We sell garden machines through hardware chains and want our own petrol push lawn mower for home lawns. The user walks behind it and pushes; the wheels are not driven.

1. Volume: 100,000 a year.
2. It cuts at least 450 mm wide and passes a 650 mm gate with its grass bag on.
3. Cutting height goes from 35 mm or less to 65 mm or more, in at least four steps. It is set without tools from one side of the mower, and freeing a setting takes at most 50 N.
4. Clippings go into a bag of at least 50 litres, out to the side, or back onto the lawn chopped. A full bag weighs up to 10 kg.
5. With the bag or the side attachment off, its outlet closes by itself and is held shut with at least 5 N at its edge.
6. The engine is bought complete: 170 cc, vertical shaft, 2.8 kW and 9 N m at a governed 2,900 rpm, 11.3 kg. Its face has three M8 threads on a 203 mm circle. The shaft is 22.2 mm thick, reaches 62 mm below the face, has a 3/16 inch key and is tapped 3/8-24 UNF. Its flywheel brake comes off when a cable is drawn 25 to 40 mm.
7. Blade-tip speed stays under 96.5 m/s. The guard reaches at least 3 mm below the cutting edge. The operator's feet are shielded at every height.
8. The engine stops when the operator lets go. Holding it on takes at most 30 N.
9. The grip is 900 to 1,200 mm above the ground at every height. It takes a push of 150 N forward, or 100 N down, without lasting bend.
10. With the bag off, the handle folds without being removed, and the mower stands in a length of 1,100 mm.
11. Mass is at most 30 kg without fuel and oil.
12. It lives with wet grass, sun and knocks against kerbs.

The designer's answer:

**What the brief loads**

Three cases size most pieces.

- **Hard push.** 150 N at the grip, 859 mm above the handle's pivots, gives 129 N m, or 64 N m a side.
- **Tipped on the rear wheels with a full bag.** 267 N of mower, 100 N of bag and 100 N of hand put 467 N on the rear axle.
- **Cutting.** 9 N m at 2,900 rpm.

**One blade, and how wide**

The tip-speed limit alone would allow 96.5 × 60 / (π × 2,900) = 635 mm. The gate is tighter. I choose a cutting circle of 520 mm. Add about 8 mm of air at the tip, the 1.5 mm skirt and a 10 mm lip on each side, and the deck is 560 mm wide. The rear wheels stand out a little further and make the mower 571 mm wide with the chute off.

| Choice | Taken | Alternative, and why it loses |
|---|---|---|
| Blade drive | One blade on the engine's shaft | Two short blades need a belt and two more spindles, though the shaft already turns at a usable speed |
| Bag | Behind | A side bag some 300 mm wide makes about 870 mm, too wide for the gate |
| Height | Two cranked axles, a lever each | A latch at each wheel puts two on the far side; one lever needs a link over 623 mm between the axles and lifts all 267 N at once |
| Handle joint | Saddle clamped round the tube | Flat ends clamped by a hand knob hold by friction: 1,900 N × 0.2 × 9 mm = 3.4 N m, against 31 N m |

**Getting the grass out**

The blade turns clockwise seen from above, so clippings on the operator's right travel rearward. The rear tunnel leaves the ring channel there, on the blade's tangent. A hollow baffle and the tunnel's far wall form one slope that leads them to the bag. Raised sails behind the cutting edges lift the grass.

A port in the right side serves a hook-on chute. With both outlets shut, clippings are cut again and fall as mulch.

Torsion springs shut both lids. The door's two, of 2.5 mm wire with 38 turns, give 1.9 N m when shut, or about 9.5 N at 200 mm. The flap's one, of 3 mm wire with 26 turns, gives 0.88 N m, or 8.5 N at 103 mm.

The bag hangs by a cross bar in two forks. Its side area of about 0.19 m² times a mean width of 0.33 m gives some 63 litres.

**Five heights from a 55 mm crank**

Each axle is a 12 mm rod with a 55 mm arm at each end. Turning it from 35° to 91° from upright raises the deck by 55 × (cos 35° − cos 91°) = 46 mm, in steps of 11.5 mm.

The lever is a leaf of 1.4 × 20 mm spring steel, set 3° inward so that its pin stays in the notch. The pin sits 90 mm from the rod and carries 467 × 55 / 90 = 285 N when the mower is tipped. To free the front one, the leaf must be bent 7.7 mm at the pin, its set included, which takes an estimated 34 to 39 N at the grip. The rear lever is longer and takes about 25 N.

The front rod is kinked to pass round the deck. Ribs and heels in the front cover carry the crank's moment to the deck.

**A handle that folds but doesn't give**

The lower tubes turn on 6 mm pins and are locked by M6 screws 54 mm away. The hard push puts 64 N m / 54 mm = 1.2 kN on each. At the screw's hole, a 22 × 2 mm tube sees 62 N m, about 173 MPa against a yield of 355. A 1.5 mm wall would see about 212 MPa, so 1.5 mm is kept for the upper tube.

At the upper joint, a welded saddle overlaps the lower tube by 85 mm. Its sides carry the 31 N m, and the knob only keeps it seated.

**Letting go stops the engine**

The control bar swings 56° to the handle. The cable's eye, 40 mm from the pivot, draws about 34 mm. When the bar is held, the cable still pulls 24 mm off the pivot, so the brake's spring can throw the bar back. 30 N at the bar's top, 191 mm out, balances 239 N in the cable.

**Pieces and processes at 100,000 a year**

| Pieces | Material | Process | What it asks of the shape |
|---|---|---|---|
| Deck | DC01, 1.5 mm | Drawn, trimmed, pierced, powder coated | Wide radii; ports punched after drawing |
| Blade | 42CrMo4, 3 mm | Progressive die, hardened, ground | Generous bends, equal ends |
| Blade adapter | Sintered steel | Pressed and sintered | One pressing direction |
| Front cover, baffle, door, flap, chute, wheels | PP | Injection moulded | Walls near 3 mm, draft, few slides |
| Rear base | PP-GF30 | Injection moulded | Stiffer, as the handle's pins bear on it |
| Trailing shield, lever grips | TPE | Injection moulded | A 0.9 mm living hinge in the shield |
| Knobs, cable clip | PA6 | Injection moulded | Each knob closes round its nut |
| Door and flap springs | 301 stainless spring steel | Coiled | Opening a lid winds them tighter |
| Axle keepers, flap bracket, cable lug | S235 | Blanked, the bracket also bent; plated or coated | Holes clear of bends |
| Hinge pins, rope hook | S355 for the flap's pin, else S235 | Cut or bent from wire, zinc plated | Pins without heads |
| Axle rods, arms | S355 | Bent or sawn; blanked; welded, zinc plated | Flat arms, room for the torch |
| Wheel stubs, latch pins | C10C | Cold headed | Modest collars |
| Height levers | Spring steel | Blanked, set, zinc flake | Smooth edges |
| Handles with saddles, control bar | S355 | Bent, saddles pressed and welded on; powder coated | Holes clear of bends |
| Bag frame and bars | S355 wire, 7 mm | Bent or cut, welded, plated | One wire size |
| Bag | Fabric | Die cut, sewn | Flat panels |

Engine, brake cable, key, screws, bolts, nuts, washers, clevis and split pins, the hinge pins' caps and tube plugs are bought.

**Order of assembly**

1. Weld and plate the axles. Fit the front one in the front cover, held by its keepers, and bolt on its lever.
2. Screw front cover, baffle, rear base and flap bracket to the deck, then fit the rear axle, its lever and the shield.
3. Bolt on the engine; add key, adapter, blade, washer and bolt.
4. Hang flap and door with springs and pins.
5. Fit lower handles, wheels, upper handle and control bar.
6. Fit cable and rope hook, then hang the bag or the chute.

**Check against the brief**

| Need | Verdict |
|---|---|
| 1 Volume | The processes suit it; cycle times and the number of tools still to be worked out, tooling not costed |
| 2 Width | Met: cuts 520 mm (at least 450), 571 mm wide with the bag (gate 650) |
| 3 Height | Heights met: 30, 41.5, 53, 64.5 and 76 mm at rest (35 or less to 65 or more), with both levers on the right; the force to free them, an estimated 39 N in front and 25 N behind (at most 50), to be tested |
| 4 Clippings | Bag's volume met, about 63 litres (at least 50); its frame and forks still to be calculated for 10 kg; side discharge and mulching to be tested |
| 5 Outlets | Met: about 9.5 N and 8.5 N (at least 5) |
| 6 Engine | Met: standard face and shaft; about 34 mm of cable (25 to 40) |
| 7 Safety | Speed and guard met: 79 m/s (under 96.5); guard 8 mm below the edge (at least 3). The shield sinks 28° to follow the ground; to be tested |
| 8 Letting go | To be tested: 30 N holds only if the brake needs under 239 N |
| 9 Handle | Height met, 1,038 to 1,084 mm (900 to 1,200); strength open: the deck's roof must be strengthened at the outer screws, then the whole tested |
| 10 Folding | Met once two locking screws are taken out: about 900 to 925 mm, front wheels to shield (at most 1,100) |
| 11 Mass | Not shown yet: 27.2 kg is a budget, close under the 30 kg allowed; add up the pieces' masses and weigh the samples |
| 12 Outdoors | Coated steel and plastics; to be tested |

**Weak spots**

- Under the full 150 N, the surface of the deck's roof is estimated to just reach yield beside an outer screw. That stays open: it needs a thicker roof or a wider washer and foot there, and a new sum, before release. The tube's screw hole also needs a fatigue test.
- There is no mulch plug, so clippings can pack the rear tunnel when the bag is off; if trials show that, a plug must be added. The side port is only 40 mm high.
- At speed the blade's ends rise by an estimated 3 mm, which still leaves the lowest cut under 35 mm. The plastic front cover may let the front sink 1 to 2 mm.
- The rear lever may brush the tyre when pulled fully out. If it touches before its pin is free, it must be bent clear.
- The wheels have no separate tyre.
- Folding right down means taking out two screws with a key.
- The deck's thinning in the draw and the rear base's warp are still to be checked on samples.

design.py (build123d, millimetres) builds the pieces and their assembly, and ends with product, the parts list, where each made piece names the folder of its shop programs. Its other words: bodies: what moves as one, the first standing still; joins: how the copies of a body hold; joints: a tree, each at 0 in the pose drawn; after: joints that move first; holds_by: the pair that keeps a setting, or hand, or load; loose: taken away before the rest moves; stops: copies that meet at the end of a range; couples: gears, screws, belts and cables; rolls: how it runs on the floor; springs: their two ends; cables: drawn only; order: each copy with the way it comes from, and how far; show: about six seconds of the product at work; comes_out: pulls right out; along: threaded on before the wire is fixed; flexes: a piece that bends as the hinge; limbs: a latch, tab or flap that bends as part of its piece; carries: the load of its use; yearly: how many are made in a year; spec: the ratings, loads, sizes and flows of such a product; turn: leaves its place by turning. Part 1 of 3:

FILE: design.py
"""Petrol push lawn mower, 21 inch, at its lowest cut. The blade turns about z, the front is -y and the operator's right is -x."""
import math
from functools import cache

from build123d import *


# Outlines are lists of corners (x, y) or (x, y, radius).
WALL, DRAFT, SHUT_OFF = 3, 1, 3  # mouldings
SCREW, PILOT, CLEAR, BOSS = 6.3, 5, 7, 11  # tapping screws
SMALL_SCREW, SMALL_PILOT, SMALL_CLEAR = 4.2, 3.2, 4.5
M6_CLEAR, M8_CLEAR = 6.6, 9

# Deck
DECK_R, DECK_T, DECK_LOW, DECK_TOP, LIP_R = 270, 1.5, 22, 116, 280
SHOULDER_R, PAD_Z, WELL_Z, WELL_R = 40, 105, 99, 184
SPIGOT_HOLE, ENGINE_CIRCLE = 140, 203  # engine face of walk-behind mowers: three M8 on 8 inches
FACET_X, FACET_SLOPE = -217, 56  # flat seat of the side flap
SIDE_PORT = [(-86, 106, 10), (-68, 66, 10), (68, 66, 10), (86, 106, 10)]  # y, z
# The way to the bag leaves the skirt on the blade's tangent, right of the middle; its far wall sweeps the clippings on rearward
TUNNEL = [(-136, 90), (-20, 90), (-20, 205), (82, 261.5, 80), (138, 380), (138, 440), (-103, 440), (-103, 256), (-136, 233)]
TOP_PORT = [(-134, 174, 10), (-72, 204, 40), (-22, 206, 20), (61, 252), (-43, 277, 255), (-134, 223)]  # x, y
REAR_PORT = [(52, -134, 10), (105, -134), (105, 58), (80, 72, 10), (52, 72, 10)]  # z, x
DRAINS = (150, (30, 100))  # radius and angles of the holes in the well
POST_Z, POST_T, POST_W, POST_HOLE = 70, 4, 25, 8  # screws through the skirt, above the blade
POST_RIB, POST_REACH, HEEL_LOW, HEEL_REACH = 10, 110, 18, 16  # a post's ribs and heels: height over its screw, reach from the skirt
COVER_POSTS = (240, 250, 290, 300)  # degrees from +x
ROOF_SCREWS = [(-84, 186), (-52, 192), (52, 192), (84, 186)]
SEATED_SCREWS, LARGE_D, LARGE_T = ROOF_SCREWS[::3], 18, 1.6  # the outer two clamp the roof between a large washer and a ribbed foot
TAIL_SCREWS, TAIL_FLANK, TAIL_Y = [(-80, 280), (-34, 289), (34, 289), (80, 280)], 45, 302  # in an ear whose flanks leave the lip on its tangent, so many degrees from +x
BAFFLE_PLAN = [(-36, 197, 5), (34, 197, 60), (176, 232), (110, 278)]  # its long side goes on from the tunnel's far wall
BAFFLE_SIDE = [(-50, 130), (-50, 98), (66, 68, 80), (190, 84), (190, 130)]  # x, z
BAFFLE_SCREWS, BAFFLE_PILOTS = [(20, 210), (52, 218)], (30, 38)  # and the depths of their holes

# Blade drive
CUT_LOW, CUT_HIGH, HEIGHTS = 30, 76, 5
SHAFT_D, SHAFT_L, KEY, KEY_L = 22.2, 62, 4.7, 40  # 7/8 inch crankshaft end with a 3/16 inch key
BLADE_BOLT, BLADE_PITCH = 9.5, 25.4 / 24  # 3/8-24 UNF
BLADE_T, BLADE_HALF, BLADE_TIP, BLADE_EDGE, BLADE_BEND = 3, 25, 258.5, 31, 8
BLADE_RISE, RISE_X, RISE_ANGLE = 8, 70, 15
SAIL_Y, SAIL_X, SAIL_END, SAIL_W, SAIL_ANGLE = 12, 172, 254, 22, 30
BEVEL, BEVEL_LAND = 30, 0.4
LUG_D, LUG_X, HUB_D, HUB_L, HUB_BORE, FLANGE_T, BLADE_HOLE = 8, 32, 38, 43, 22.3, 6, 10
BLADE_Z = CUT_LOW + BLADE_RISE
ADAPTER_Z = BLADE_Z + BLADE_T
HUB_FLOOR = PAD_Z - SHAFT_L - ADAPTER_Z

# Wheels and axles
FRONT_D, REAR_D, WHEEL_W, FRONT_Y, REAR_Y = 178, 203, 48, -285, 338
TYRE, TREAD_T, TREAD_NOTCHES, NOTCH_DEPTH, SPOKE_W = 19, 4.4, 12, 2.5, 22
ROD_D, JOURNAL_D, JOURNAL_L, COLLAR_D, COLLAR_L, SPIGOT_D, STUB_D, STUB_THREAD = 12, 12, 45.5, 18, 4, 10, 8, 14
RUNNING, NUT_WELL = 0.4, 18  # play on a pin in a moulded bore; depth of the nut's well
ARM_L, ARM_T, ARM_LEAN, ARM_GAP = 55, 4, 35, 9  # the crank leans forward from upright
ARM = [(-14, -14, 13), (33, -14, 13), (33, 10, 10), (14, 34, 10), (14, ARM_L + 14, 13), (-14, ARM_L + 14, 13)]
LEVER_T, LEVER_W, LEVER_LEAN, LEVER_ROOT = 1.4, 20, 20, 28  # the lever leans back from upright
LEVER_PRELOAD = 3  # degrees that it is set inward at its root, so that it presses its pin on the sector
LEVER_BOLTS = [(-9, 20), (9, 20)]
LATCH_R, LATCH_D, LATCH_TAIL, LATCH_L, LATCH_HEAD, LATCH_FLEX = 90, 8, 5, 4.5, (7.5, 1.5), 5
LATCH_COLLAR, LATCH_LIFT = 12, 1  # the pin's shoulder, which seats on the sector and holds the lever clear of it
LATCH_BOSS, LATCH_RAMP, ARM_STOP, LEVER_STOP = 13.6, 2, 46, 12  # depth of the ramps; the stops' place along the arm and height over the sector
FRONT_LEVER_L, REAR_KNEE, REAR_KNEE_ANGLE, REAR_TIP_L = 196, 176, 48, 90
GRIP_L, GRIP_W, GRIP_T = 76, 26, 8
KEEPER_T, KEEPER_SCREWS, AXLE_FLOAT = 3, [(-15, -3), (15, -3)], 0.7
KINK, KINK_X, KINK_LEAN = 36, (66, 126), 56  # the front rod goes round the deck, and stays clear of its lip at the highest cut

# Front cover and rear base
RIM_Z, COVER_X, COVER_TOP = 33, 178, 112
COVER_PLAN = [(-COVER_X, -150), (-COVER_X, -327, 10), (-88, -335, 8), (-74, -283, 6), (74, -283, 6), (88, -335, 8), (COVER_X, -327, 10), (COVER_X, -150)]
COVER_SIDE = [(-360, 0), (-360, 36), (-299, COVER_TOP, 14), (-140, COVER_TOP), (-140, 0)]
NOSE_SIDE = [(-342, 0), (-339, 66, 6), (-319, 91, 8), (-286, 106), (-255, 106), (-255, 0)]
NOSE_X, NOSE_SWEEP, COMB_PITCH, COMB_SLOTS = 96, 18, 8, 9
COVER_PANEL = [(-158, -190), (-158, -288, 6), (-98, -288, 6), (-86, -273, 6), (86, -273, 6), (98, -288, 6), (158, -288, 6), (158, -190)]
GUSSET, GUSSET_T = [(COVER_X, -226), (146, -232)], 2.7  # in plan, from the side wall to the outer post; thickness at its root
BASE_X, POD_X, BASE_FRONT, BASE_REAR, SHELF_Z, BEAM_Z, BASE_WALL, BASE_DRAFT = 191, 157, 211, 400, 160, 178, 3.5, 0.6
BASE_PLAN = [(x, y, 7) for x, y in ((-BASE_X, BASE_FRONT), (BASE_X, BASE_FRONT), (BASE_X, BASE_REAR), (-BASE_X, BASE_REAR))]
POD_SIDE = [(262, 0), (262, SHELF_Z), (288, 196, 16), (334, 226, 14), (376, 226, 14), (392, 196, 20), (BASE_REAR + 24, 0)]
HUMP, HUMP_X = [(228, BEAM_Z, 20), (196, 152, 20), (130, 112)], (-141, 101)  # roof of the tunnel
FLOOR = [(256, 46), (382, 71)]  # ramp of the tunnel
SHIELD_SCREWS, SHIELD_Y = (-114, -38, 38, 114), 388
SHIELD_HINGE, SHIELD_WEB, SHIELD_DROP = 17, 0.9, 28  # middle and thickness of its living hinge; degrees that it sinks at the highest cut
SHIELD_PLAN = [(-150, -12, 6), (150, -12, 6), (215, 36, 10), (215, 100, 20), (165, 150), (-165, 150), (-215, 100, 20), (-215, 36, 10)]
SHIELD_TOP = [(-14, 0), (26, 0, 9), (124, -30.4, 9), (138, -25.2)]
SHIELD_UNDER = [(138, -28.3), (124, -33.5, 12), (25.5, -WALL, 6), (SHIELD_HINGE + 5, -WALL), (SHIELD_HINGE + 4, -SHIELD_WEB), (SHIELD_HINGE - 4, -SHIELD_WEB), (SHIELD_HINGE - 5, -WALL), (-14, -WALL)]

# Rear door, side flap and chute
PIN_D, EAR_R, CAP_GRIP = 6, 8, 4.5
DOOR_Y, DOOR_Z, DOOR_OPEN, DOOR_SHUT, DOOR_L, DOOR_HEEL, DOOR_HALF, DOOR_FLARE = 244, 189, 55, -41, 200, 10, 148, 5
DOOR_SIDE = [(-DOOR_HEEL - 5, -20), (-DOOR_HEEL - 5, 11.4), (172, 33, 12), (DOOR_L + 10, 24), (DOOR_L + 10, -20)]
DOOR_RIB, DOOR_GRIP, RIB = 184, (50, 15), 2.2  # the rib that closes on sill and bag; half width and height of the room for the fingers behind it
LUG_IN, LUG_T = 149, 4.4
DOOR_COIL, DOOR_NOTCH = (37, 144), (124, 20)  # the coil runs on under the door, from x to x; where the notch for its outer leg begins, and its length
KNUCKLE, KNUCKLE_T = (DOOR_COIL[0] - 10, DOOR_COIL[0]), 3  # holds the door's pin down beside each spring's fixed leg: from x to x, and its wall
DOOR_SPRING, FLAP_SPRING, COIL_GAP = (2.5, 38, 8.5), (3, 26, 10), 0.1  # wire, turns, bore
DOOR_PRELOAD, FLAP_PRELOAD = 300, 110  # degrees that they are wound up as drawn
FLAP_X, FLAP_Z, FLAP_OPEN, FLAP_L, FLAP_HALF, HOOD_HALF, FLAP_H = -207.6, 130, 19, 96, 124, 83, 11
FLAP_PLAN = [(-10, -HOOD_HALF, 4), (20, -HOOD_HALF, 4), (34, -FLAP_HALF + 10, 12), (FLAP_L, -FLAP_HALF, 8), (FLAP_L, FLAP_HALF, 8), (34, FLAP_HALF - 10, 12), (20, HOOD_HALF, 4), (-10, HOOD_HALF, 4)]
FLAP_NOTCH = (43.5, 20)  # half width, length
FLAP_SEAT = [(25, -100), (FLAP_L + 10, -66), (FLAP_L + 10, 66), (25, 100)]  # a rib that closes on the deck round the port
BRACKET_T, BRACKET_W, BRACKET_R, BRACKET_HALF, BRACKET_X = 3, 22, 6, 87, -203
CHUTE_PLAN = [(-222, -147, 14), (-222, 92, 14), (-440, 245), (-440, 6)]
CHUTE_MOUTH = [(-388, -60), (-388, 0, 60), (-368, 90, 200), (-380, 230), (-480, 260), (-480, -60)]
CHUTE_LOW, CHUTE_TOP, CHUTE_BEAD, CHUTE_CORNER = 38, 96, (8, 1), 14  # the bead's width and height
CHUTE_TILT, HOOK_Y, HOOK_W, HOOK_T, HOOK_RISE = 80, 71, 16, 3.5, 8.5  # the hooks curl round the pin between the flap's ears

# Handle, in its own plane: x across, y up the tubes, z square to both
PIVOT_Y, PIVOT_Z, HANDLE_SLOPE = 297, 179, 43
TUBE_D, TUBE_WALL, LOWER_WALL, TUBE_BEND, FOOT_X, HANDLE_X, JOG = 22, 1.5, 2, 50, 174, 208, 80
LOWER_STOPS = (-14, 178, 418, 607)  # foot, two bends, top
LOCK_AT, KNOB_AT, UPPER_FROM, HOOK_AT, ANCHOR_AT, BAR_AT, HANDLE_TOP = 54, 566, 613, 716, 851, 1004, 1174
LOCK_FLATS, LOCK_FLANGE = 10, 14.2  # the locking screw's nut, DIN 6926 M6
SADDLE_FROM, SADDLE_TO, SADDLE_R, SADDLE_T, SADDLE_ARC = 522, 660, 11.2, 2.5, 120
SADDLE_SEAT, SADDLE_BEND, SADDLE_RUN = 26, 5, 10  # the square seat under the knob, inside, and the length over which it runs into the cradle
KNOB_L, KNOB_W, KNOB_H, KNOB_FLOOR, KNOB_NUT = 62, 28, 29, 4.4, (13, 6.8)
WIRE_D, BAR_X, BAR_KINK, BAR_TOP = 7, 188.5, (-22, 62), (-45, 186)  # y and z from the bar's pivot
BAR_END = HANDLE_X + 8  # each end reaches across its tube to within 1 mm of the far wall, which keeps the bar from sliding out
BAR_EYE, BAR_LUG_T, BAR_LUG_TURN = (30, 32), 3, 35  # the cable's eye, up the leg and out from it; the lug is turned outward, over the tube
HOOK_D, HOOK_R, HOOK_REACH, HOOK_THREAD = 6, 9, 27, 36
CABLE_D, CLIP_AT = 5, 0.47  # the clip's share of the way up the jog

# Grass bag
CLOTH, BAG_HALF, BAG_TAPER, BAG_REAR, BAG_CORNER = 0.5, 155, 3.5, 838, 45
BAG_TOP_SLOPE, BAG_FLOOR_SLOPE, FRAME_BEND, APEX_BEND, HEM = 26, 15.5, 10.5, 20, 20
LOOP_L, LOOP_HALF = 121, 22
HANGER_L, FORK_RISE, MOUTH_GAP = 338, 26, 1  # the fork's height over the hanger, and the frame's play on base and door
STAY_Z, STAY_Y = 52, 660  # where a stay meets the mouth and the top of the frame


def polar(radius, angle, start=(0, 0)):
    return start[0] + radius * math.cos(math.radians(angle)), start[1] + radius * math.sin(math.radians(angle))


def tan(angle):
    return math.tan(math.radians(angle))


FRONT_ROD = polar(ARM_L, ARM_LEAN - 90, (FRONT_Y, FRONT_D / 2))
REAR_ROD = polar(ARM_L, ARM_LEAN - 90, (REAR_Y, REAR_D / 2))
SETTINGS = [math.degrees(math.acos(math.cos(math.radians(ARM_LEAN)) - k * (CUT_HIGH - CUT_LOW) / (HEIGHTS - 1) / ARM_L)) - ARM_LEAN for k in range(HEIGHTS)]
HANDLE = Pos(0, PIVOT_Y, PIVOT_Z) * Rot(HANDLE_SLOPE, 0, 0)
DOOR = Pos(0, DOOR_Y, DOOR_Z) * Rot(DOOR_OPEN, 0, 0)
FLAP = Pos(FLAP_X, 0, FLAP_Z) * Rot(0, 0, 180) * Rot(0, FLAP_OPEN, 0)
UP, DOWN = (Align.CENTER, Align.CENTER, Align.MIN), (Align.CENTER, Align.CENTER, Align.MAX)
CUT, KEEP = Mode.SUBTRACT, Mode.INTERSECT


def outline(corners, inset=0):
    with BuildSketch() as sketch:
        Polygon(*[c[:2] for c in corners], align=None)
        for x, y, *radius in corners:
            if radius:
                fillet(sketch.vertices().sort_by_distance((x, y, 0))[0], radius[0])
        if inset:
            offset(amount=-inset, kind=Kind.INTERSECTION)
    return sketch.sketch


def box(x0, x1, y0, y1, *radius):
    return [(x0, y0, *radius), (x1, y0, *radius), (x1, y1, *radius), (x0, y1, *radius)]


def prism(plan, z0, z1, draft=0, inset=0):
    """The plan at z0, carried to z1; it narrows on the way by the draft."""
    if not draft:
        return Solid.extrude(Pos(Z=z0) * outline(plan, inset).face(), (0, 0, z1 - z0))
    ends = ((z0, inset), (z1, inset + abs(z1 - z0) * tan(draft)))
    return Solid.make_loft([Pos(Z=z) * outline(plan, by).face().outer_wire() for z, by in ends], ruled=True)


def across(side, x0=-500, x1=500, inset=0):
    """A side view in y and z, carried along x."""
    return Plane.YZ * prism(side, x0, x1, inset=inset)


def along(front, y0=-500, y1=500, inset=0):
    """A front view in x and z, carried along y."""
    return Plane.XZ * prism(front, -y1, -y0, inset=inset)


def peg(d, z0, z1, draft=0, at=(0, 0)):
    """A round of diameter d at z0, which narrows toward z1 by the draft."""
    plane, height = Plane((*at, z0), z_dir=(0, 0, z1 - z0)), abs(z1 - z0)
    return Solid.make_cone(d / 2, d / 2 - height * tan(draft), height, plane) if draft else Solid.make_cylinder(d / 2, height, plane)


def cross_peg(d, x0, x1, at, draft=0):
    return Plane.YZ * peg(d, x0, x1, draft, at)


def turned(section, inset=0):
    """A section in r and z, turned about z; what lies at r < 0 is left out."""
    with BuildPart() as part:
        with BuildSketch(Plane.XZ):
            add(outline(section, inset))
            split(bisect_by=Plane.YZ)
        revolve()
    return part.part


def bent(points, d, radius, wall=0):
    """Rod or tube, bent at the points."""
    with BuildPart() as part:
        with BuildLine():
            FilletPolyline(*points, radius=radius)
        with BuildSketch(Plane(points[0], z_dir=Vector(points[1]) - Vector(points[0]))):
            Circle(d / 2)
            if wall:
                Circle(d / 2 - wall, mode=CUT)
        sweep()
    return part.part


def both(shape, plane=Plane.YZ):
    return [shape, shape.mirror(plane)]


def spot(frame, *point):
    return tuple((frame * Pos(*point)).position)


def facing(x, y, z, way):
    """A frame whose z points along x, to the left (1) or to the right (-1)."""
    return Pos(x, y, z) * Rot(0, 90 * way, 0)


# Deck and blade

def radial(angle):
    """A frame on the skirt at the height of its screws, z pointing outward and y up."""
    return Rot(0, 0, angle) * Pos(DECK_R, 0, POST_Z) * Plane.YZ.location


FACET = Plane((FACET_X, 0, DECK_TOP), x_dir=(0, 1, 0), z_dir=(-tan(FACET_SLOPE), 0, 1))
ENGINE_BOLTS = [polar(ENGINE_CIRCLE / 2, 90 + 120 * k) for k in range(3)]
BRACKET_SCREWS = [(BRACKET_X, y) for y in (-HOOK_Y, HOOK_Y)]
DECK_HOLES = [(PAD_Z, [(SPIGOT_HOLE, (0, 0))] + [(M8_CLEAR, at) for at in ENGINE_BOLTS]), (DECK_LOW + DECK_T, [(CLEAR, at) for at in TAIL_SCREWS]),
              (WELL_Z, [(CLEAR, polar(DRAINS[0], angle)) for angle in DRAINS[1]]), (DECK_TOP, [(d, at) for d, spots in ((M6_CLEAR, BRACKET_SCREWS), (CLEAR, ROOF_SCREWS + BAFFLE_SCREWS)) for at in spots])]


@cache
def deck_form(inset):
    """All that lies under the deck's skin: engine pad, well, ring channel, skirt and lip."""
    lip = DECK_LOW + DECK_T
    section = [(-20, 0), (-20, PAD_Z), (128, PAD_Z, 10), (141, WELL_Z, 10), (158, WELL_Z, 10), (WELL_R, DECK_TOP, 12), (DECK_R, DECK_TOP, SHOULDER_R), (DECK_R, lip, 6), (380, lip), (380, 0)]
    with BuildPart() as form:
        add(Rot(0, 0, 45) * turned(section, inset))
        add(FACET.offset(-inset) * prism(box(-200, 200, -60, 101), 0, 60), mode=CUT)
        fillet(form.faces().filter_by(FACET)[0].edges(), 12 - inset)
    return form.part


@cache
def deck_room(lean=SHUT_OFF):
    """The deck's outside with a little room round it, to which the mouldings are trimmed."""
    edge, shift = DECK_R + 0.6, SHOULDER_R * tan(lean)
    return Rot(0, 0, 45) * turned([(-20, 0), (-20, DECK_TOP), (edge - shift, DECK_TOP, SHOULDER_R - shift), (edge - shift + DECK_TOP * tan(lean), 0)], -0.3)


def make_deck():
    x, y = polar(LIP_R, TAIL_FLANK)
    half = x - (TAIL_Y - y) * tan(TAIL_FLANK)
    with BuildPart() as deck:
        add(deck_form(0))
        add([peg(2 * LIP_R, DECK_LOW, DECK_TOP + 1) + prism([(-x, y), (x, y), (half, TAIL_Y, 16), (-half, TAIL_Y, 16)], DECK_LOW, DECK_TOP + 1)], mode=KEEP)
        add(deck_form(DECK_T), mode=CUT)
        add(across(SIDE_PORT, -LIP_R, FACET_X), mode=CUT)
        add(prism(TOP_PORT, 100, DECK_TOP + 1), mode=CUT)
        add(Plane.ZX * prism(REAR_PORT, 200, LIP_R), mode=CUT)
        add([peg(d, z - 5, z + 1, at=at) for z, holes in DECK_HOLES for d, at in holes], mode=CUT)
        add([radial(angle) * peg(M6_CLEAR, -5, 5) for angle in COVER_POSTS], mode=CUT)
    return deck.part


BLADE_END = [(-1, -BLADE_HALF), (148, -BLADE_HALF, 8), (160, -BLADE_EDGE, 8), (BLADE_TIP, -BLADE_EDGE, 2), (BLADE_TIP, SAIL_Y - 6, 2), (SAIL_END, SAIL_Y - 6, 2), (SAIL_END, SAIL_Y),
             (SAIL_X, SAIL_Y), (SAIL_X, SAIL_Y - 6, 2.5), (SAIL_X - 10, SAIL_Y - 6, 4), (132, BLADE_HALF, 12), (-1, BLADE_HALF)]
SAIL = [(SAIL_END, SAIL_Y), (SAIL_END, SAIL_Y + SAIL_W, 4), (SAIL_X + 20, SAIL_Y + SAIL_W, 10), (SAIL_X, SAIL_Y)]
BEVEL_X, BEVEL_Y = (140, 270), -BLADE_EDGE - BEVEL_LAND / tan(BEVEL)
BLADE_HOLES = [(BLADE_HOLE, (0, 0)), (LUG_D + 0.4, (-LUG_X, 0)), (LUG_D + 0.4, (LUG_X, 0))]


def make_blade():
    """Its middle is raised; each end has a bevel in front and a sail behind that lifts the grass."""
    foot, outer, shift = RISE_X + BLADE_RISE / tan(RISE_ANGLE), BLADE_BEND + BLADE_T, BLADE_T * tan(RISE_ANGLE / 2)
    side = [(0, 0), (RISE_X, 0, BLADE_BEND), (foot, -BLADE_RISE, outer), (270, -BLADE_RISE), (270, BLADE_T - BLADE_RISE), (foot + shift, BLADE_T - BLADE_RISE, BLADE_BEND), (RISE_X + shift, BLADE_T, outer), (0, BLADE_T)]
    hinge = Axis((0, SAIL_Y, outer - BLADE_RISE), (1, 0, 0))
    with BuildPart() as end:
        add(along(side))
        add(prism(BLADE_END, -20, 20), mode=KEEP)
        revolve(end.faces().filter_by(Plane.XZ).sort_by_distance((220, SAIL_Y, -6))[0], hinge, SAIL_ANGLE)
        add(prism(SAIL, -BLADE_RISE, BLADE_T - BLADE_RISE).rotate(hinge, SAIL_ANGLE))
        add(across([(BEVEL_Y, -BLADE_RISE), polar(10, BEVEL, (BEVEL_Y, -BLADE_RISE)), (BEVEL_Y, 5 - BLADE_RISE)], *BEVEL_X), mode=CUT)
    with BuildPart() as blade:
        with PolarLocations(0, 2):
            add(end.part)
        add([peg(d, -1, 5, at=at) for d, at in BLADE_HOLES], mode=CUT)
    return blade.part


def adapter_flange():
    with BuildSketch() as flange:
        SlotOverall(2 * LUG_X + 24, HUB_D + 6)
    return flange.sketch

def adapter_lugs():
    return [peg(LUG_D, 0, -1.5, 8, (x, 0)) for x in (-LUG_X, LUG_X)]


def adapter_socket(top):
    return peg(HUB_BORE, HUB_FLOOR, top) + prism(box(0, SHAFT_D / 2 + KEY / 2 + 0.2, -KEY / 2 - 0.05, KEY / 2 + 0.05), HUB_FLOOR, top)


def make_blade_adapter():
    """The bolt clamps washer, blade and the hub's floor against the end of the crankshaft."""
    with BuildPart() as adapter:
        extrude(adapter_flange(), FLANGE_T)
        Cylinder(HUB_D / 2, HUB_L, align=UP)
        fillet(adapter.edges().filter_by(GeomType.CIRCLE).filter_by(lambda e: abs(e.radius - HUB_D / 2) < 0.01).sort_by(Axis.Z)[0], 2)
        add(adapter_lugs())
        add([adapter_socket(HUB_L), peg(BLADE_HOLE, 0, HUB_FLOOR)], mode=CUT)
    return adapter.part


def channel_room():
    """The deck's inside, with a little room round its shoulder and skirt."""
    top, edge, radius = DECK_TOP - DECK_T, DECK_R - DECK_T - 0.3, SHOULDER_R - DECK_T
    return turned([(-20, 0), (-20, top), (edge - 2 * radius * tan(SHUT_OFF), top, radius), (edge + 1.2, 0)])


def baffle_body(inset):
    return prism(BAFFLE_PLAN, DECK_TOP + bool(inset), 60, DRAFT, inset) & along(BAFFLE_SIDE, inset=inset)


def make_air_baffle():
    """A hollow wedge whose rim lies against the deck all round; it peels the clippings off the channel into the tunnel."""
    with BuildPart() as baffle:
        add(baffle_body(0))
        add(baffle_body(WALL), mode=CUT)
        with BuildPart():
            add([boss(at, DECK_TOP, 60) for at in BAFFLE_SCREWS])
            add(baffle_body(1), mode=KEEP)
        add(channel_room(), mode=KEEP)
        add([boss_hole(at, DECK_TOP, DECK_TOP - DECK_T - depth) for at, depth in zip(BAFFLE_SCREWS, BAFFLE_PILOTS)], mode=CUT)
    return baffle.part


# Features that front cover and rear base share

def skirt_post(angle):
    """A channel that hangs from the cover's top, with its web against the skirt. Its flanges run on as ribs to the cover's walls,
    and back as heels onto the deck's shoulder, so that the axle's crank can't tip the cover."""
    half, roof, far = POST_W / 2, DECK_TOP - POST_Z, 2 * POST_REACH
    with BuildPart() as post:
        add(Plane.ZX * prism(box(-HEEL_REACH, POST_REACH, -half, half), -10, 50, -0.6))
        add([Plane.ZX * prism(box(*span, 2.4 - half, half - 2.4), -10, 50, 0.6) for span in ((POST_T - 0.1, far), (-far, 0.15))], mode=CUT)
        add(Plane.ZX * prism(box(-far, 0.15, -POST_W, POST_W), -10, HEEL_LOW, 0.6), mode=CUT)
        add([across([(-10, 6), (POST_RIB, 13, 8), (POST_RIB, far), (-10, far)]), across([(0, -far), (0, -0.1), (roof, -0.1, SHOULDER_R), (roof, -far)])], mode=CUT)
    return radial(angle) * post.part


def post_hole(angle):
    x, y, z = spot(radial(angle), 0, 0, POST_T / 2)
    return Plane.ZX * peg(POST_HOLE, y - 7, -100, at=(z, x))


def boss(at, low, high):
    return peg(BOSS, low, high, -0.5, at)


def boss_foot(at):
    """Crossed ribs that stand on the deck's roof as wide as the washer under it; one runs on into the front wall, clear of the roof."""
    r = LARGE_D / 2
    with BuildPart() as foot:
        add([prism(plan, DECK_TOP, BEAM_Z, -0.5) for plan in (box(-r, r, -RIB / 2, RIB / 2), box(-RIB / 2, RIB / 2, -2 * r, r))])
        add(prism(box(-r, r, -3 * r, -r), DECK_TOP, DECK_TOP + 1), mode=CUT)
    return Pos(at) * foot.part


def boss_hole(at, low, high):
    return peg(PILOT, low, high, 0.5, at)


def keeper_pegs(rod, d, x0, x1, draft):
    return [half for y, z in KEEPER_SCREWS for half in both(cross_peg(d, x0, x1, (rod[0] + y, rod[1] + z), draft))]


def keeper_holes(rod, half):
    return keeper_pegs(rod, SMALL_PILOT, half - 6, half + ARM_GAP, -0.6)


def saddle_slot(rod, half):
    r = (ROD_D + RUNNING) / 2
    with BuildPart() as slot:
        with BuildSketch(Plane.YZ), Locations(rod):
            Circle(r)
            Polygon((-r, 0), (-r - 1, -40), (r + 1, -40), (r, 0), align=None)
        extrude(amount=half, both=True)
    return slot.part


def latch_spot(rod, turn, lean):
    return polar(LATCH_R, 90 - lean + turn, rod)


def on_sector(rod, angle):
    """A frame on the axle's rod, z along it and y toward a notch."""
    return Pos(0, *rod) * Rot(angle, 0, 0) * Plane.YZ.location


def end_stops(rod, half, lean, skew):
    """Frames on the side walls, z outward, and heights: two stops that the arms meet at the lowest cut, and one that the lever meets at the highest."""
    low = spot(on_sector(rod, ARM_LEAN), ARM[-2][0] + LATCH_BOSS / 2 + 0.1, ARM_STOP, 0)[1:]
    high = spot(on_sector(rod, SETTINGS[-1] - lean) * Pos(0, LATCH_R) * Rot(0, 0, skew), 0.1 - (LEVER_W + LATCH_BOSS) / 2, -12, 0)[1:]
    return [(facing(side * half, *low, side), ARM_GAP + ARM_T - 1.5) for side in (-1, 1)] + [(facing(-half, *high, -1), ARM_GAP + ARM_T + LEVER_STOP)]


def latch_holes(rod, half, lean, skew=0):
    """Slots, so that the pin drops in wherever the rod lies in its saddle; and the cores of the stops."""
    r = LATCH_D / 2
    slot = box(-r - 0.1, r + 0.1, LATCH_R - r - 0.6, LATCH_R + r + 0.6, r - 0.2)
    return [on_sector(rod, turn - lean) * prism(slot, 7 - half, -half - ARM_GAP - ARM_T - 1, -0.6) for turn in SETTINGS] + [place * peg(7.5, -7, high + 1, -0.5) for place, high in end_stops(rod, half, lean, skew)]


def latch_ramps(rod, half, lean):
    """Each leads the pin down into the next lower notch, whose far wall catches it even if the lever is let go."""
    face = LATCH_LIFT - half - ARM_GAP - ARM_T
    sides = [[(1, face - 1), (1, face + LATCH_RAMP), (-5, face + LATCH_RAMP), (6 - LATCH_R * math.radians(b - a), face - 0.1), (6 - LATCH_R * math.radians(b - a), face - 1)] for a, b in zip(SETTINGS, SETTINGS[1:])]
    return [on_sector(rod, turn - lean) * along(side, LATCH_R - 11, LATCH_R + 8) for turn, side in zip(SETTINGS, sides)]


def side_ribs(rod, half, lean, skew=0):
    """A boss for each notch, on which the latch pin's shoulder rests, a web on which the pin rides between them, and the stops.
    Two more bosses a side take the keeper's screws and hold the axle's arms off the wall."""
    root, face = 3 - half, LATCH_LIFT - half - ARM_GAP - ARM_T
    with BuildPart() as sector:
        add([cross_peg(LATCH_BOSS + 0.2, root, face, latch_spot(rod, turn, lean), DRAFT) for turn in SETTINGS])
        for a, b in zip(SETTINGS, SETTINGS[1:]):
            reach, side = polar(LATCH_R, (b - a) / 2)
            add(on_sector(rod, (a + b) / 2 - lean) * prism(box(-side, side, reach - 1.5, reach + 1.5), root, face, DRAFT))
        add(latch_ramps(rod, half, lean), mode=CUT)
    stops = [place * peg(LATCH_BOSS, -3, high, 0.6) for place, high in end_stops(rod, half, lean, skew)]
    return [sector.part, *stops, *keeper_pegs(rod, BOSS - 1, half - 2, half + ARM_GAP - AXLE_FLOAT, DRAFT)]


# Front cover

@cache
def cover_body(inset):
    """Two wings with a sunk panel on top, and a pointed nose between them."""
    low = RIM_Z - bool(inset)
    with BuildPart() as body:
        add(prism(COVER_PLAN, low, 130, DRAFT, inset))
        add(across(COVER_SIDE, inset=inset), mode=KEEP)
        fillet([e for e in body.edges() if e.bounding_box().min.Z > 60 and abs(e.center().X) > COVER_X - 12 and e.center().Y < -160], 5 - inset)
        with BuildPart(mode=CUT):
            add(prism(COVER_PANEL, COVER_TOP - 3 - inset, 130, inset=-inset))
            add(peg(2 * (260 - inset), 100, 130), mode=CUT)
        with BuildPart():
            for x in (-NOSE_X + inset, 0, NOSE_X - inset):
                with BuildSketch(Plane.YZ.offset(x)), Locations((NOSE_SWEEP * abs(x) / NOSE_X, 0)):
                    add(outline(NOSE_SIDE, inset))
            loft(ruled=True)
            split(bisect_by=Plane.XY.offset(low))
    return body.part


def comb_slots():
    slots = [along([(x - 2.5, 0), (x + 2.5, 0), (x + 1.5, RIM_Z + 12), (x - 1.5, RIM_Z + 12)], -345, -320) for x in (COMB_PITCH * (k + 0.5) for k in range(COMB_SLOTS))]
    return [half for slot in slots for half in both(slot)]


def gusset():
    """Ties the rim of the side wall to the outer post, so that the axle can't shift sideways and draw the latch pin out."""
    wall, post = map(Vector, GUSSET)
    length = (post - wall).length
    web = prism(box(-2, length + 2, -GUSSET_T / 2, GUSSET_T / 2), COVER_TOP, RIM_Z, 0.5) & along([(0, RIM_Z), (7, RIM_Z), (length, POST_Z - 6), (length, 120), (0, 120)])
    return Plane(wall, x_dir=post - wall, z_dir=(0, 0, 1)) * web - deck_room()


def make_front_cover():
    y, z = FRONT_ROD
    sector = [(y - 68, 60), (y + 44, 60), (y + 44, z + LATCH_R + 2, 8), (y - 12, z + LATCH_R + 16, 80), (y - 68, z + LATCH_R - 8, 12)]
    with BuildPart() as cover:
        add(prism(COVER_PLAN, RIM_Z, 160, DRAFT))  # the notched sector, hidden by the wheel
        add(across(sector), mode=KEEP)
        add(along([(-190, 60), (-171.4, 60), (-173, 160), (-190, 160)]), mode=KEEP)
        add(cover_body(0))
        add(side_ribs(FRONT_ROD, COVER_X, LEVER_LEAN))
        add(cover_body(WALL), mode=CUT)
        add(deck_room(), mode=CUT)
        with BuildPart():
            add([skirt_post(angle) for angle in COVER_POSTS] + both(gusset()))
            add(cover_body(1), mode=KEEP)
        add([post_hole(angle) for angle in COVER_POSTS] + keeper_holes(FRONT_ROD, COVER_X), mode=CUT)
        add([saddle_slot(FRONT_ROD, COVER_X + 1), *latch_holes(FRONT_ROD, COVER_X, LEVER_LEAN), *comb_slots()], mode=CUT)
    return cover.part


# Rear base

def mouth_y(z):
    """The sloping face on which the door shuts and the bag lies."""
    return DOOR_Y + (z - DOOR_Z) / tan(DOOR_SHUT)


def lean_y(z):
    """Where the tunnel's roof ends and its ramp begins."""
    return FLOOR[0][0] - (z - FLOOR[0][1]) * tan(SHUT_OFF)


REAR_LEAN = math.degrees(math.asin(LEVER_ROOT * math.sin(math.radians(LEVER_LEAN)) / LATCH_R))


def ramp_z(y):
    (y0, z0), (y1, z1) = FLOOR
    return z0 + (y - y0) * (z1 - z0) / (y1 - y0)


def hump_z(y):
    (y0, z0, _), (y1, z1) = HUMP[1:]
    return z0 + (y - y0) * (z1 - z0) / (y1 - y0)


def trough(inset=0):
    """The open part of the tunnel; with an inset, all of the tunnel with its walls."""
    front = [(100, 200), (100, ramp_z(100))] if inset else [(lean_y(200), 200), FLOOR[0]]
    return prism(TUNNEL, 10, 200, -BASE_DRAFT, -inset) & across([*front, (430, ramp_z(430)), (430, 200)], inset=-inset)


def tube_seat(inset=0):
    """The channel between the cheeks, with a slope on which the lower handle lies."""
    foot, head = [spot(HANDLE, 0, y, -TUBE_D / 2)[1:] for y in (22, 120)]
    side = [(250, 260), (250, SHELF_Z), (foot[0] - 4, SHELF_Z), foot, head]
    return prism(box(FOOT_X - 11.3, FOOT_X + 11.3, 240, 420), SHELF_Z - 10, 270, -0.5, -inset) & across(side, inset=-inset)


@cache
def base_hump(inset):
    """The tunnel's roof, which runs down to the deck round the engine."""
    low = RIM_Z - bool(inset)
    rear = [(lean_y(z) + 1.2 * inset, z) for z in (0, BEAM_Z)]
    with BuildPart() as hump:
        add(prism(box(*HUMP_X, 140, 270), low, 190, BASE_DRAFT, inset))
        add(across([(130, 0), *rear, *HUMP], inset=inset), mode=KEEP)
        add(peg(2 * (WELL_R + inset), 0, 190, -SHUT_OFF), mode=CUT)
    return hump.part


@cache
def base_body(inset):
    """A shelf across the deck's tail, a beam under the door's hinge, and a pod on each side for axle and handle."""
    low, tail = RIM_Z - bool(inset), [(mouth_y(20), 20), (mouth_y(20), 0)]
    with BuildPart() as body:
        add(prism(BASE_PLAN, low, 240, BASE_DRAFT, inset))
        with BuildPart(mode=KEEP):
            add(across([(190, 0), (190, SHELF_Z - 22), (218, SHELF_Z, 10), (mouth_y(SHELF_Z), SHELF_Z), *tail], inset=inset))
            add(prism(box(-POD_X, POD_X, 200, 450), low, 190, BASE_DRAFT, inset) & across([(220, 0), (223, BEAM_Z, 5), (mouth_y(BEAM_Z), BEAM_Z), *tail], inset=inset))
            add(both(prism(box(POD_X, 220, 200, 450), low, 240, BASE_DRAFT, inset) & across(POD_SIDE, inset=inset)))
        add(both(tube_seat(inset)), mode=CUT)
    return body.part


@cache
def base_room(inset):
    with BuildPart() as room:
        add([base_body(inset), base_hump(inset)])
        add(trough(inset), mode=CUT)
        add(base_hump(inset) & prism(TUNNEL, RIM_Z - 2, 190, BASE_DRAFT, inset - 5.5))
    return room.part


LOCK_SEAT = HANDLE * Pos(0, LOCK_AT, -TUBE_D / 2 - BASE_WALL)  # under the tube's seat, where the locking screw's nut bears


def lock_slots():
    """For the handle's locking screws."""
    y, z = spot(LOCK_SEAT, 0, 0, BASE_WALL / 2)[1:]
    return both(prism(box(FOOT_X - 3.3, FOOT_X + 3.3, y - 3.8, y + 3.8, 2), z - 10, z + 8, -DRAFT) & LOCK_SEAT * prism(box(0, 200, -20, 20), -0.2, 20))


def nut_pockets(reach=BASE_X + 2):
    """T-slots from outside, into which the locking screws' nuts are pressed by their flats, up to a rib"""
    flange, flats = LOCK_FLANGE / 2 + 0.2, LOCK_FLATS / 2 - 0.15
    half = [(flange, -0.12), (flange, -1.5), (flats, -2.6), (flats, -7.6)]
    slot = prism(half + [(-y, z) for y, z in half[::-1]], FOOT_X - TUBE_D / 2, reach, -0.5) - prism(box(-1.2, 1.2, -2, 1), FOOT_X - 12, FOOT_X - flange, DRAFT)
    return both(LOCK_SEAT * Plane.YZ.location * slot)


def nut_ledges():
    y, z = spot(LOCK_SEAT, 0, 0, 0)[1:]
    return both(prism(box(POD_X + 3, BASE_X - 3, y - 7.5, y + 9.5), z + 14, z - 8, DRAFT) & LOCK_SEAT * prism(box(0, 200, -30, 30), 1, -5.2))


def base_cross_holes():
    """For the door's pin and the handle's pivots."""
    return [cross_peg(PIN_D + RUNNING, LUG_IN - 1, POD_X, (DOOR_Y, DOOR_Z)), cross_peg(PIN_D + RUNNING, POD_X - 1, BASE_X, (PIVOT_Y, PIVOT_Z))]


def arches(wall, low):
    """Over the door's pin, standing on z = low: the knuckles or, with no wall, the windows under them."""
    r = PIN_D / 2 + RUNNING + wall
    foot, root = r + (DOOR_Z - low) * tan(DRAFT), BEAM_Z - BASE_WALL
    with BuildPart() as arch:
        with BuildSketch(Plane.YZ), Locations((DOOR_Y, DOOR_Z)):
            Circle(r)
            Polygon((-r, 0), (-foot, low - DOOR_Z), (foot, low - DOOR_Z), (r, 0), align=None)
        extrude(amount=POD_X)
        add(prism(box(*KNUCKLE, 200, 300), low, 200, SHUT_OFF, (low - root) * tan(SHUT_OFF)), mode=KEEP)
    return both(arch.part)


HINGE_SEAL = [(DOOR_COIL[1], DOOR_SPRING[2] / 2 + DOOR_SPRING[0] + 0.5), (KNUCKLE[0] - 2, PIN_D / 2 + 0.4)]  # half width and radius of coils and pin, to which the ribs of base and door reach


def make_rear_base():
    (y, z), r = HANGER, (WIRE_D + RUNNING) / 2
    lug = [(DOOR_Y - 13, BEAM_Z - 1), (DOOR_Y + 12, BEAM_Z - 1), (DOOR_Y + 8, DOOR_Z + 9, 7), (DOOR_Y - 8, DOOR_Z + 9, 7)]
    fork = [(y - 12, SHELF_Z - 1), (y + 32, SHELF_Z - 1), (y + 30, z + 6), (y + r + 9, z + FORK_RISE, 3), (y + r + 0.3, z + FORK_RISE, 2), (y + r, z - r, 3), (y - r, z - r, 3), (y - r - 0.6, z + 14, 2), (y - 10, z + 14, 2)]
    bosses = [((x, SHIELD_Y), RIM_Z, DOOR_Z + (SHIELD_Y - DOOR_Y) * tan(DOOR_SHUT) - 5) for x in SHIELD_SCREWS] + [(at, DECK_TOP, hump_z(at[1]) - 4) for at in ROOF_SCREWS]
    bosses += [(at, DECK_LOW + DECK_T, ramp_z(at[1]) - 3) for at in TAIL_SCREWS]
    with BuildPart() as base:
        add([base_body(0), base_hump(0), *side_ribs(REAR_ROD, BASE_X, REAR_LEAN, REAR_LEAN)])
        add(both(across(lug) & prism(box(LUG_IN, LUG_IN + LUG_T, 200, 300), BEAM_Z - 1, 210, 0.5)))
        add(both(across(fork) & prism(box(POD_X + 1.4, POD_X + 5.6, 200, 300), SHELF_Z - 1, 220, 0.5)))  # the bag hangs in it
        add([prism(box(-half, half, DOOR_Y + 1.4, DOOR_Y + 4.2), BEAM_Z - 1, DOOR_Z - radius, DRAFT) for half, radius in HINGE_SEAL])  # closes the hinge from below
        add([trough(), base_room(BASE_WALL), deck_room()], mode=CUT)
        with BuildPart():
            add([boss(at, low, high + 20) for at, low, high in bosses] + [boss_foot(at) for at in SEATED_SCREWS])
            add([base_room(1), prism(box(-BASE_X, BASE_X, 260, 320), 0, RIM_Z)], mode=KEEP)
        add(nut_ledges() + arches(KNUCKLE_T, BEAM_Z - BASE_WALL))
        add(arches(0, BEAM_Z - 2 * BASE_WALL), mode=CUT)
        add([boss_hole(*sizes) for sizes in bosses] + keeper_holes(REAR_ROD, BASE_X), mode=CUT)
        add([saddle_slot(REAR_ROD, BASE_X + 1), *latch_holes(REAR_ROD, BASE_X, REAR_LEAN, REAR_LEAN), *lock_slots(), *nut_pockets()], mode=CUT)
        add([half for hole in base_cross_holes() for half in both(hole)], mode=CUT)
    return base.part


def make_trailing_shield():
    """A soft flap that catches what the blade throws at the feet. It sinks on its thin hinge under its own weight, and trails on the grass at every height."""
    with BuildPart() as shield:
        add(across(SHIELD_TOP + SHIELD_UNDER))
        add(prism(SHIELD_PLAN, -40, 1), mode=KEEP)
        add([peg(CLEAR, -5, 1, at=(x, 0)) for x in SHIELD_SCREWS], mode=CUT)
    return shield.part


# Rear door, side flap and chute. Door and flap are drawn on their rims, with the hinge through the origin.

def hinge_ear(x0, x1):
    """The half of an ear that stands below the rim."""
    return cross_peg(2 * EAR_R, x0, x1, (0, 0)) & prism(box(x0, x1, -20, 20), 0, -EAR_R, DRAFT)

DOOR_PLAN = [(-DOOR_HALF, -DOOR_HEEL), (DOOR_HALF, -DOOR_HEEL), (DOOR_HALF + DOOR_FLARE, DOOR_L, 22), (-DOOR_HALF - DOOR_FLARE, DOOR_L, 22)]
(_, HEEL_H), (CREST_Y, CREST_H, _) = DOOR_SIDE[1:3]
DOOR_FACE = Pos(0, DOOR_SIDE[1][0], HEEL_H) * Rot(math.degrees(math.atan2(CREST_H - HEEL_H, CREST_Y - DOOR_SIDE[1][0])), 0, 0)


@cache
def door_body(inset):
    with BuildPart() as body:
        add(prism(DOOR_PLAN, -bool(inset), 40, DRAFT, inset))
        add(across(DOOR_SIDE, inset=inset), mode=KEEP)
        fillet([e for e in body.edges() if e.bounding_box().min.Z > 5 and e.center().Y > 0 and (abs(e.center().X) > 120 or e.center().Y > DOOR_L - 8)], 7 - inset)
        add(DOOR_FACE * prism(box(-130, 130, 42, 172, 14), -3 - inset, 3, -20, -inset), mode=CUT)  # sunk panel
        add(across([(CREST_Y - 4, 40), (CREST_Y - 4, CREST_H - 1), (DOOR_L + 10, 16), (DOOR_L + 10, 40)], inset=-inset) & prism(box(-88, 88, 150, 230), 0, 40, -25, -inset), mode=CUT)  # hollow between the raised corners
    return body.part


def door_notches():
    """For the legs of the springs and the base's knuckles."""
    (inner, outer), (x, length) = DOOR_COIL, DOOR_NOTCH
    plans = [(x, -20), (outer - 0.5, -20), (outer - 0.5, length), (outer - 6, length), (outer - 6, -1), (x, -1)], box(KNUCKLE[0] - 2, inner + 6, -20, -3)
    return [half for plan in plans for half in both(prism(plan, -1, 20, -SHUT_OFF))]


def finger_room():
    half, height = DOOR_GRIP
    return prism(box(-half, half, DOOR_L - 8, DOOR_L + 5), -1, height, SHUT_OFF)


def make_rear_door():
    with BuildPart() as door:
        add(door_body(0))
        add(DOOR_FACE * prism(box(-137, 137, 35, 179, 21), -1, 1.4, 20))  # bead round the panel
        add(DOOR_FACE * prism(box(-130, 130, 42, 172, 14), -3, 3, -20), mode=CUT)
        add(DOOR_FACE * prism(box(-56, 56, 74, 136), -3.6, 0), mode=CUT)  # seat of the label
        add(door_body(WALL), mode=CUT)
        with BuildPart():
            add(prism(box(-POD_X, POD_X, DOOR_RIB - RIB / 2 - 0.2, DOOR_RIB + RIB / 2 + 0.2), 35, 0, 0.5))
            add([prism(box(-half, half, 0, RIB), 15, radius, DRAFT) for half, radius in HINGE_SEAL])  # closes the hinge from above
            add(door_body(1), mode=KEEP)
        add([*door_notches(), finger_room()], mode=CUT)
        add(both(hinge_ear(DOOR_HALF - WALL + 0.05, DOOR_HALF)))
        add(cross_peg(PIN_D + RUNNING, -POD_X, POD_X, (0, 0)), mode=CUT)
    return door.part


@cache
def flap_body(inset):
    """A crowned panel in a raised frame, under a hood for the hinge."""
    with BuildPart() as body:
        add(prism(FLAP_PLAN, -bool(inset), FLAP_H - inset, 3, inset))
        fillet(body.faces().sort_by(Axis.Z)[-1].edges(), 3.5 - inset)
        with BuildPart():
            add(prism([(30, -92, 6), (FLAP_L - 12, -106, 6), (FLAP_L - 12, 106, 6), (30, 92, 6)], 2, 30, 25, inset))
            add(along([(20, -20), (20, FLAP_H), (58, FLAP_H + 10, 80), (FLAP_L, FLAP_H - 2), (FLAP_L, -20)], inset=inset), mode=KEEP)
    return body.part


def flap_notches():
    """For the spring and the chute's hooks."""
    half, length = FLAP_NOTCH
    return [prism(plan, -1, 20, -DRAFT) for plan in (box(-20, length, -half, half), *[box(-20, 4, y - HOOK_W / 2 - 0.5, y + HOOK_W / 2 + 0.5) for y in (-HOOK_Y, HOOK_Y)])]


def make_side_flap():
    with BuildPart() as flap:
        add(flap_body(0))
        add(prism(box(FLAP_L - 3, FLAP_L + 7, -20, 20, 2), 0, WALL, DRAFT))  # finger tab
        add([flap_body(WALL), *flap_notches()], mode=CUT)
        add((prism(FLAP_SEAT, 22, 0, 0.5) - prism(FLAP_SEAT, 22, 0, -0.5, RIB)) & flap_body(1))
        add(both(prism(box(-5, 8, FLAP_NOTCH[0] + 2, FLAP_NOTCH[0] + 4), FLAP_H - 1, PIN_D / 2 + 0.5, DRAFT), Plane.XZ))  # keep the spring in the middle
        add([Rot(0, 0, 90) * ear for ear in both(hinge_ear(HOOD_HALF - WALL + 0.1, HOOD_HALF))])
        add(Rot(0, 0, 90) * cross_peg(PIN_D + RUNNING, -90, 90, (0, 0)), mode=CUT)
    return flap.part


BRACKET_EYE, BRACKET_TOP = (FLAP_X - BRACKET_X, FLAP_Z - DECK_TOP), FLAP_Z - DECK_TOP + 9


def make_flap_bracket():
    t, w, top = BRACKET_T, BRACKET_W / 2, BRACKET_TOP
    half = [(BRACKET_HALF, 0, 2 * t), (BRACKET_HALF, top), (BRACKET_HALF - t, top), (BRACKET_HALF - t, t, t)]
    with BuildPart() as bracket:
        add(across(half + [(-y, *rest) for y, *rest in half[::-1]], -w, w))
        add(along([(-w, -1), (w, -1), (w, top, BRACKET_R), (-w, top, BRACKET_R)]), mode=KEEP)
        add([peg(M6_CLEAR, -1, t + 1, at=(0, y)) for _, y in BRACKET_SCREWS], mode=CUT)
        add(Plane.XZ * peg(PIN_D + 0.2, -90, 90, at=BRACKET_EYE), mode=CUT)
    return bracket.part


def hinge_pin_length(half):
    return 2 * (half + 0.3 + CAP_GRIP)


def make_hinge_pin(half):
    with BuildPart() as pin:
        Cylinder(PIN_D / 2, hinge_pin_length(half), align=UP)
        chamfer(pin.edges().filter_by(GeomType.CIRCLE), 0.5)
    return pin.part


def spring_legs(spring, floor, edge, turn, past=0):
    """Directions and lengths of a hinge spring's legs: the first bears on the point floor and reaches so far past it, the second bears on the edge of the notch in a lid that is turned so far."""
    wire, _, bore = spring
    r, bite = (bore + wire) / 2, wire / 2 - 0.15
    (d1, a1), (d2, a2) = [(math.hypot(*p), math.degrees(math.atan2(p[1], p[0]))) for p in ((floor[0], floor[1] + bite), edge)]
    come = a1 + 180 - math.degrees(math.asin(r / d1))
    leave = a2 + turn + math.degrees(math.asin((r + bite) / d2))
    return come, math.sqrt(d1 * d1 - r * r) + past, leave, d2 + 5


DOOR_LEGS = spring_legs(DOOR_SPRING, (-14, BEAM_Z - DOOR_Z), (DOOR_NOTCH[1] + 0.85, 15.5), DOOR_OPEN)
FLAP_REST = BRACKET_EYE[0] - BRACKET_W / 2, BRACKET_T + 0.1 - BRACKET_EYE[1]  # the flap spring's fixed leg lies over the bracket's inner edge
FLAP_LEGS = spring_legs(FLAP_SPRING, FLAP_REST, (FLAP_NOTCH[1] + 0.2, FLAP_H), -FLAP_OPEN, 5)


def spring_angle(turns, legs):
    come, _, leave, _ = legs
    return 360 * turns + (leave - come + 180) % 360 - 180


def spring_tips(wire, turns, bore, legs, hand=1):
    come, first, leave, second = legs
    r, length = (bore + wire) / 2, hand * spring_angle(turns, legs) / 360 * (wire + COIL_GAP)
    return (*polar(-first, come, polar(r, come - 90)), -length / 2), (*polar(second, leave, polar(r, leave - 90)), length / 2)


def make_hinge_spring(wire, turns, bore, legs, hand=1):
    """Wound about z, right-handed (1) or left-handed (-1), so that opening the lid winds it tighter; the coils are drawn as a sleeve"""
    come, first, leave, second = legs
    start, end = spring_tips(wire, turns, bore, legs, hand)
    with BuildPart() as spring:
        Cylinder(bore / 2 + wire, abs(end[2] - start[2]) + wire + COIL_GAP)
        for tip, way, length in ((start, come, first), (end, leave + 180, second)):
            add(Solid.make_cylinder(wire / 2 - 0.01, length, Plane(tip, z_dir=(*polar(1, way), 0))))
        Cylinder(bore / 2, 200, mode=CUT)
    return spring.part


FLAP_REST = spot(FLAP, FLAP_L + 7, 0, 0)[::2]
CHUTE_SIDE = [(-210, 0), (-210, 123), (*polar(-8, 16, FLAP_REST), 30), (-470, CHUTE_TOP - 6), (-470, 0)]
CHUTE_TURN = 145  # it throws to the right and to the rear


@cache
def chute_body(inset):
    low = CHUTE_LOW - (inset > 0)
    with BuildPart() as body:
        add(prism(CHUTE_PLAN, low, 135, 2, inset))
        add(along(CHUTE_SIDE, inset=inset), mode=KEEP)
        fillet([e for e in body.edges() if e.bounding_box().min.Z > 70 and e.center().X > -430 and (abs((e % 0.5).Y) < 0.99 or e.center().X > -230)], 9 - inset)
        ridge = Pos(-312, 40, 0) * Rot(0, 0, CHUTE_TURN)
        add(ridge * prism([(8, -9, 7), (74, -15, 7), (74, 15, 7), (8, 9, 7)], 88 - (inset > 0) * 4, CHUTE_TOP + 2 - inset, 15, inset))
    return body.part


def chute_trim():
    """The mouth, the room of the deck, and the mouth's two round corners."""
    with BuildPart() as deck:
        add(deck_room(DRAFT))
        add(FACET.offset(0.3) * prism(box(-200, 200, -60, 101), 0, 60), mode=CUT)
    corners = [along(box(x - 20, x + CHUTE_CORNER, 30, CHUTE_LOW + CHUTE_CORNER), y0, y1) - along(box(x, x + 60, CHUTE_LOW, 120, CHUTE_CORNER)) for x, y0, y1 in ((-384, -100, 0), (-376, 170, 250))]
    return [prism(CHUTE_MOUTH, 135, 0, -SHUT_OFF), deck.part, *corners]


HOOK_LOW = FLAP_Z - PIN_D / 2 - 0.05
HOOK_KNEE = (FLAP_X + (PIN_D / 2 + 0.2) * tan(CHUTE_TILT / 2), HOOK_LOW)
HOOK_END = polar(HOOK_RISE, CHUTE_TILT, HOOK_KNEE)
CHUTE_HOOK = [(-236, 113.8), (-236, 116.8), (FLAP_X - 5, HOOK_LOW), (*HOOK_KNEE, PIN_D / 2), HOOK_END, polar(HOOK_T, CHUTE_TILT - 90, HOOK_END),
              (HOOK_KNEE[0] + HOOK_T * tan(CHUTE_TILT / 2), HOOK_LOW - HOOK_T, PIN_D / 2 + HOOK_T), (FLAP_X - 4.4, HOOK_LOW - HOOK_T)]


def hook_widths():
    return both(prism(box(-240, -190, HOOK_Y - HOOK_W / 2 - 0.4, HOOK_Y + HOOK_W / 2 + 0.4), 86, 140, DRAFT), Plane.XZ)


def under_hooks():
    return [along([(CHUTE_HOOK[0][0], 0), CHUTE_HOOK[0], *CHUTE_HOOK[:-4:-1], (CHUTE_HOOK[-3][0], 0)]) & width for width in hook_widths()]


def make_side_chute():
    with BuildPart() as chute:
        add(chute_body(0))
        with BuildPart():  # a bead along the mouth and the lower edges
            add([prism(CHUTE_MOUTH, 135, 0, -SHUT_OFF, -CHUTE_BEAD[0]), prism(box(-480, -200, -200, 260), 0, CHUTE_LOW + CHUTE_BEAD[0])])
            add(chute_body(-CHUTE_BEAD[1]), mode=KEEP)
        add(under_hooks(), mode=CUT)
        add([along(CHUTE_HOOK) & width for width in hook_widths()])
        add([chute_body(WALL), *chute_trim()], mode=CUT)
    return chute.part


# Axles, levers and wheels

def rod_points(half, kink):
    y, z = polar(KINK, 90 + KINK_LEAN)
    right = [(-half - ARM_GAP - ARM_T - 4, 0, 0)] + [(-KINK_X[1], 0, 0), (-KINK_X[0], y, z)] * kink
    return right + [(-x, y, z) for x, y, z in right[::-1]]


def make_front_axle_rod():
    return bent(rod_points(COVER_X, True), ROD_D, 2 * ROD_D)


REAR_ROD_L = 2 * rod_points(BASE_X, False)[-1][0]


def round_bar(d, length):
    with BuildPart() as bar:
        Cylinder(d / 2, length)
    return bar.part


def make_rear_axle_rod():
    return round_bar(ROD_D, REAR_ROD_L)


ARM_HOLES = [(ROD_D + 0.1, (0, 0)), (SPIGOT_D + 0.1, (0, ARM_L)), *[(M6_CLEAR, spot(Rot(0, 0, -ARM_LEAN - LEVER_LEAN), *at, 0)[:2]) for at in LEVER_BOLTS]]
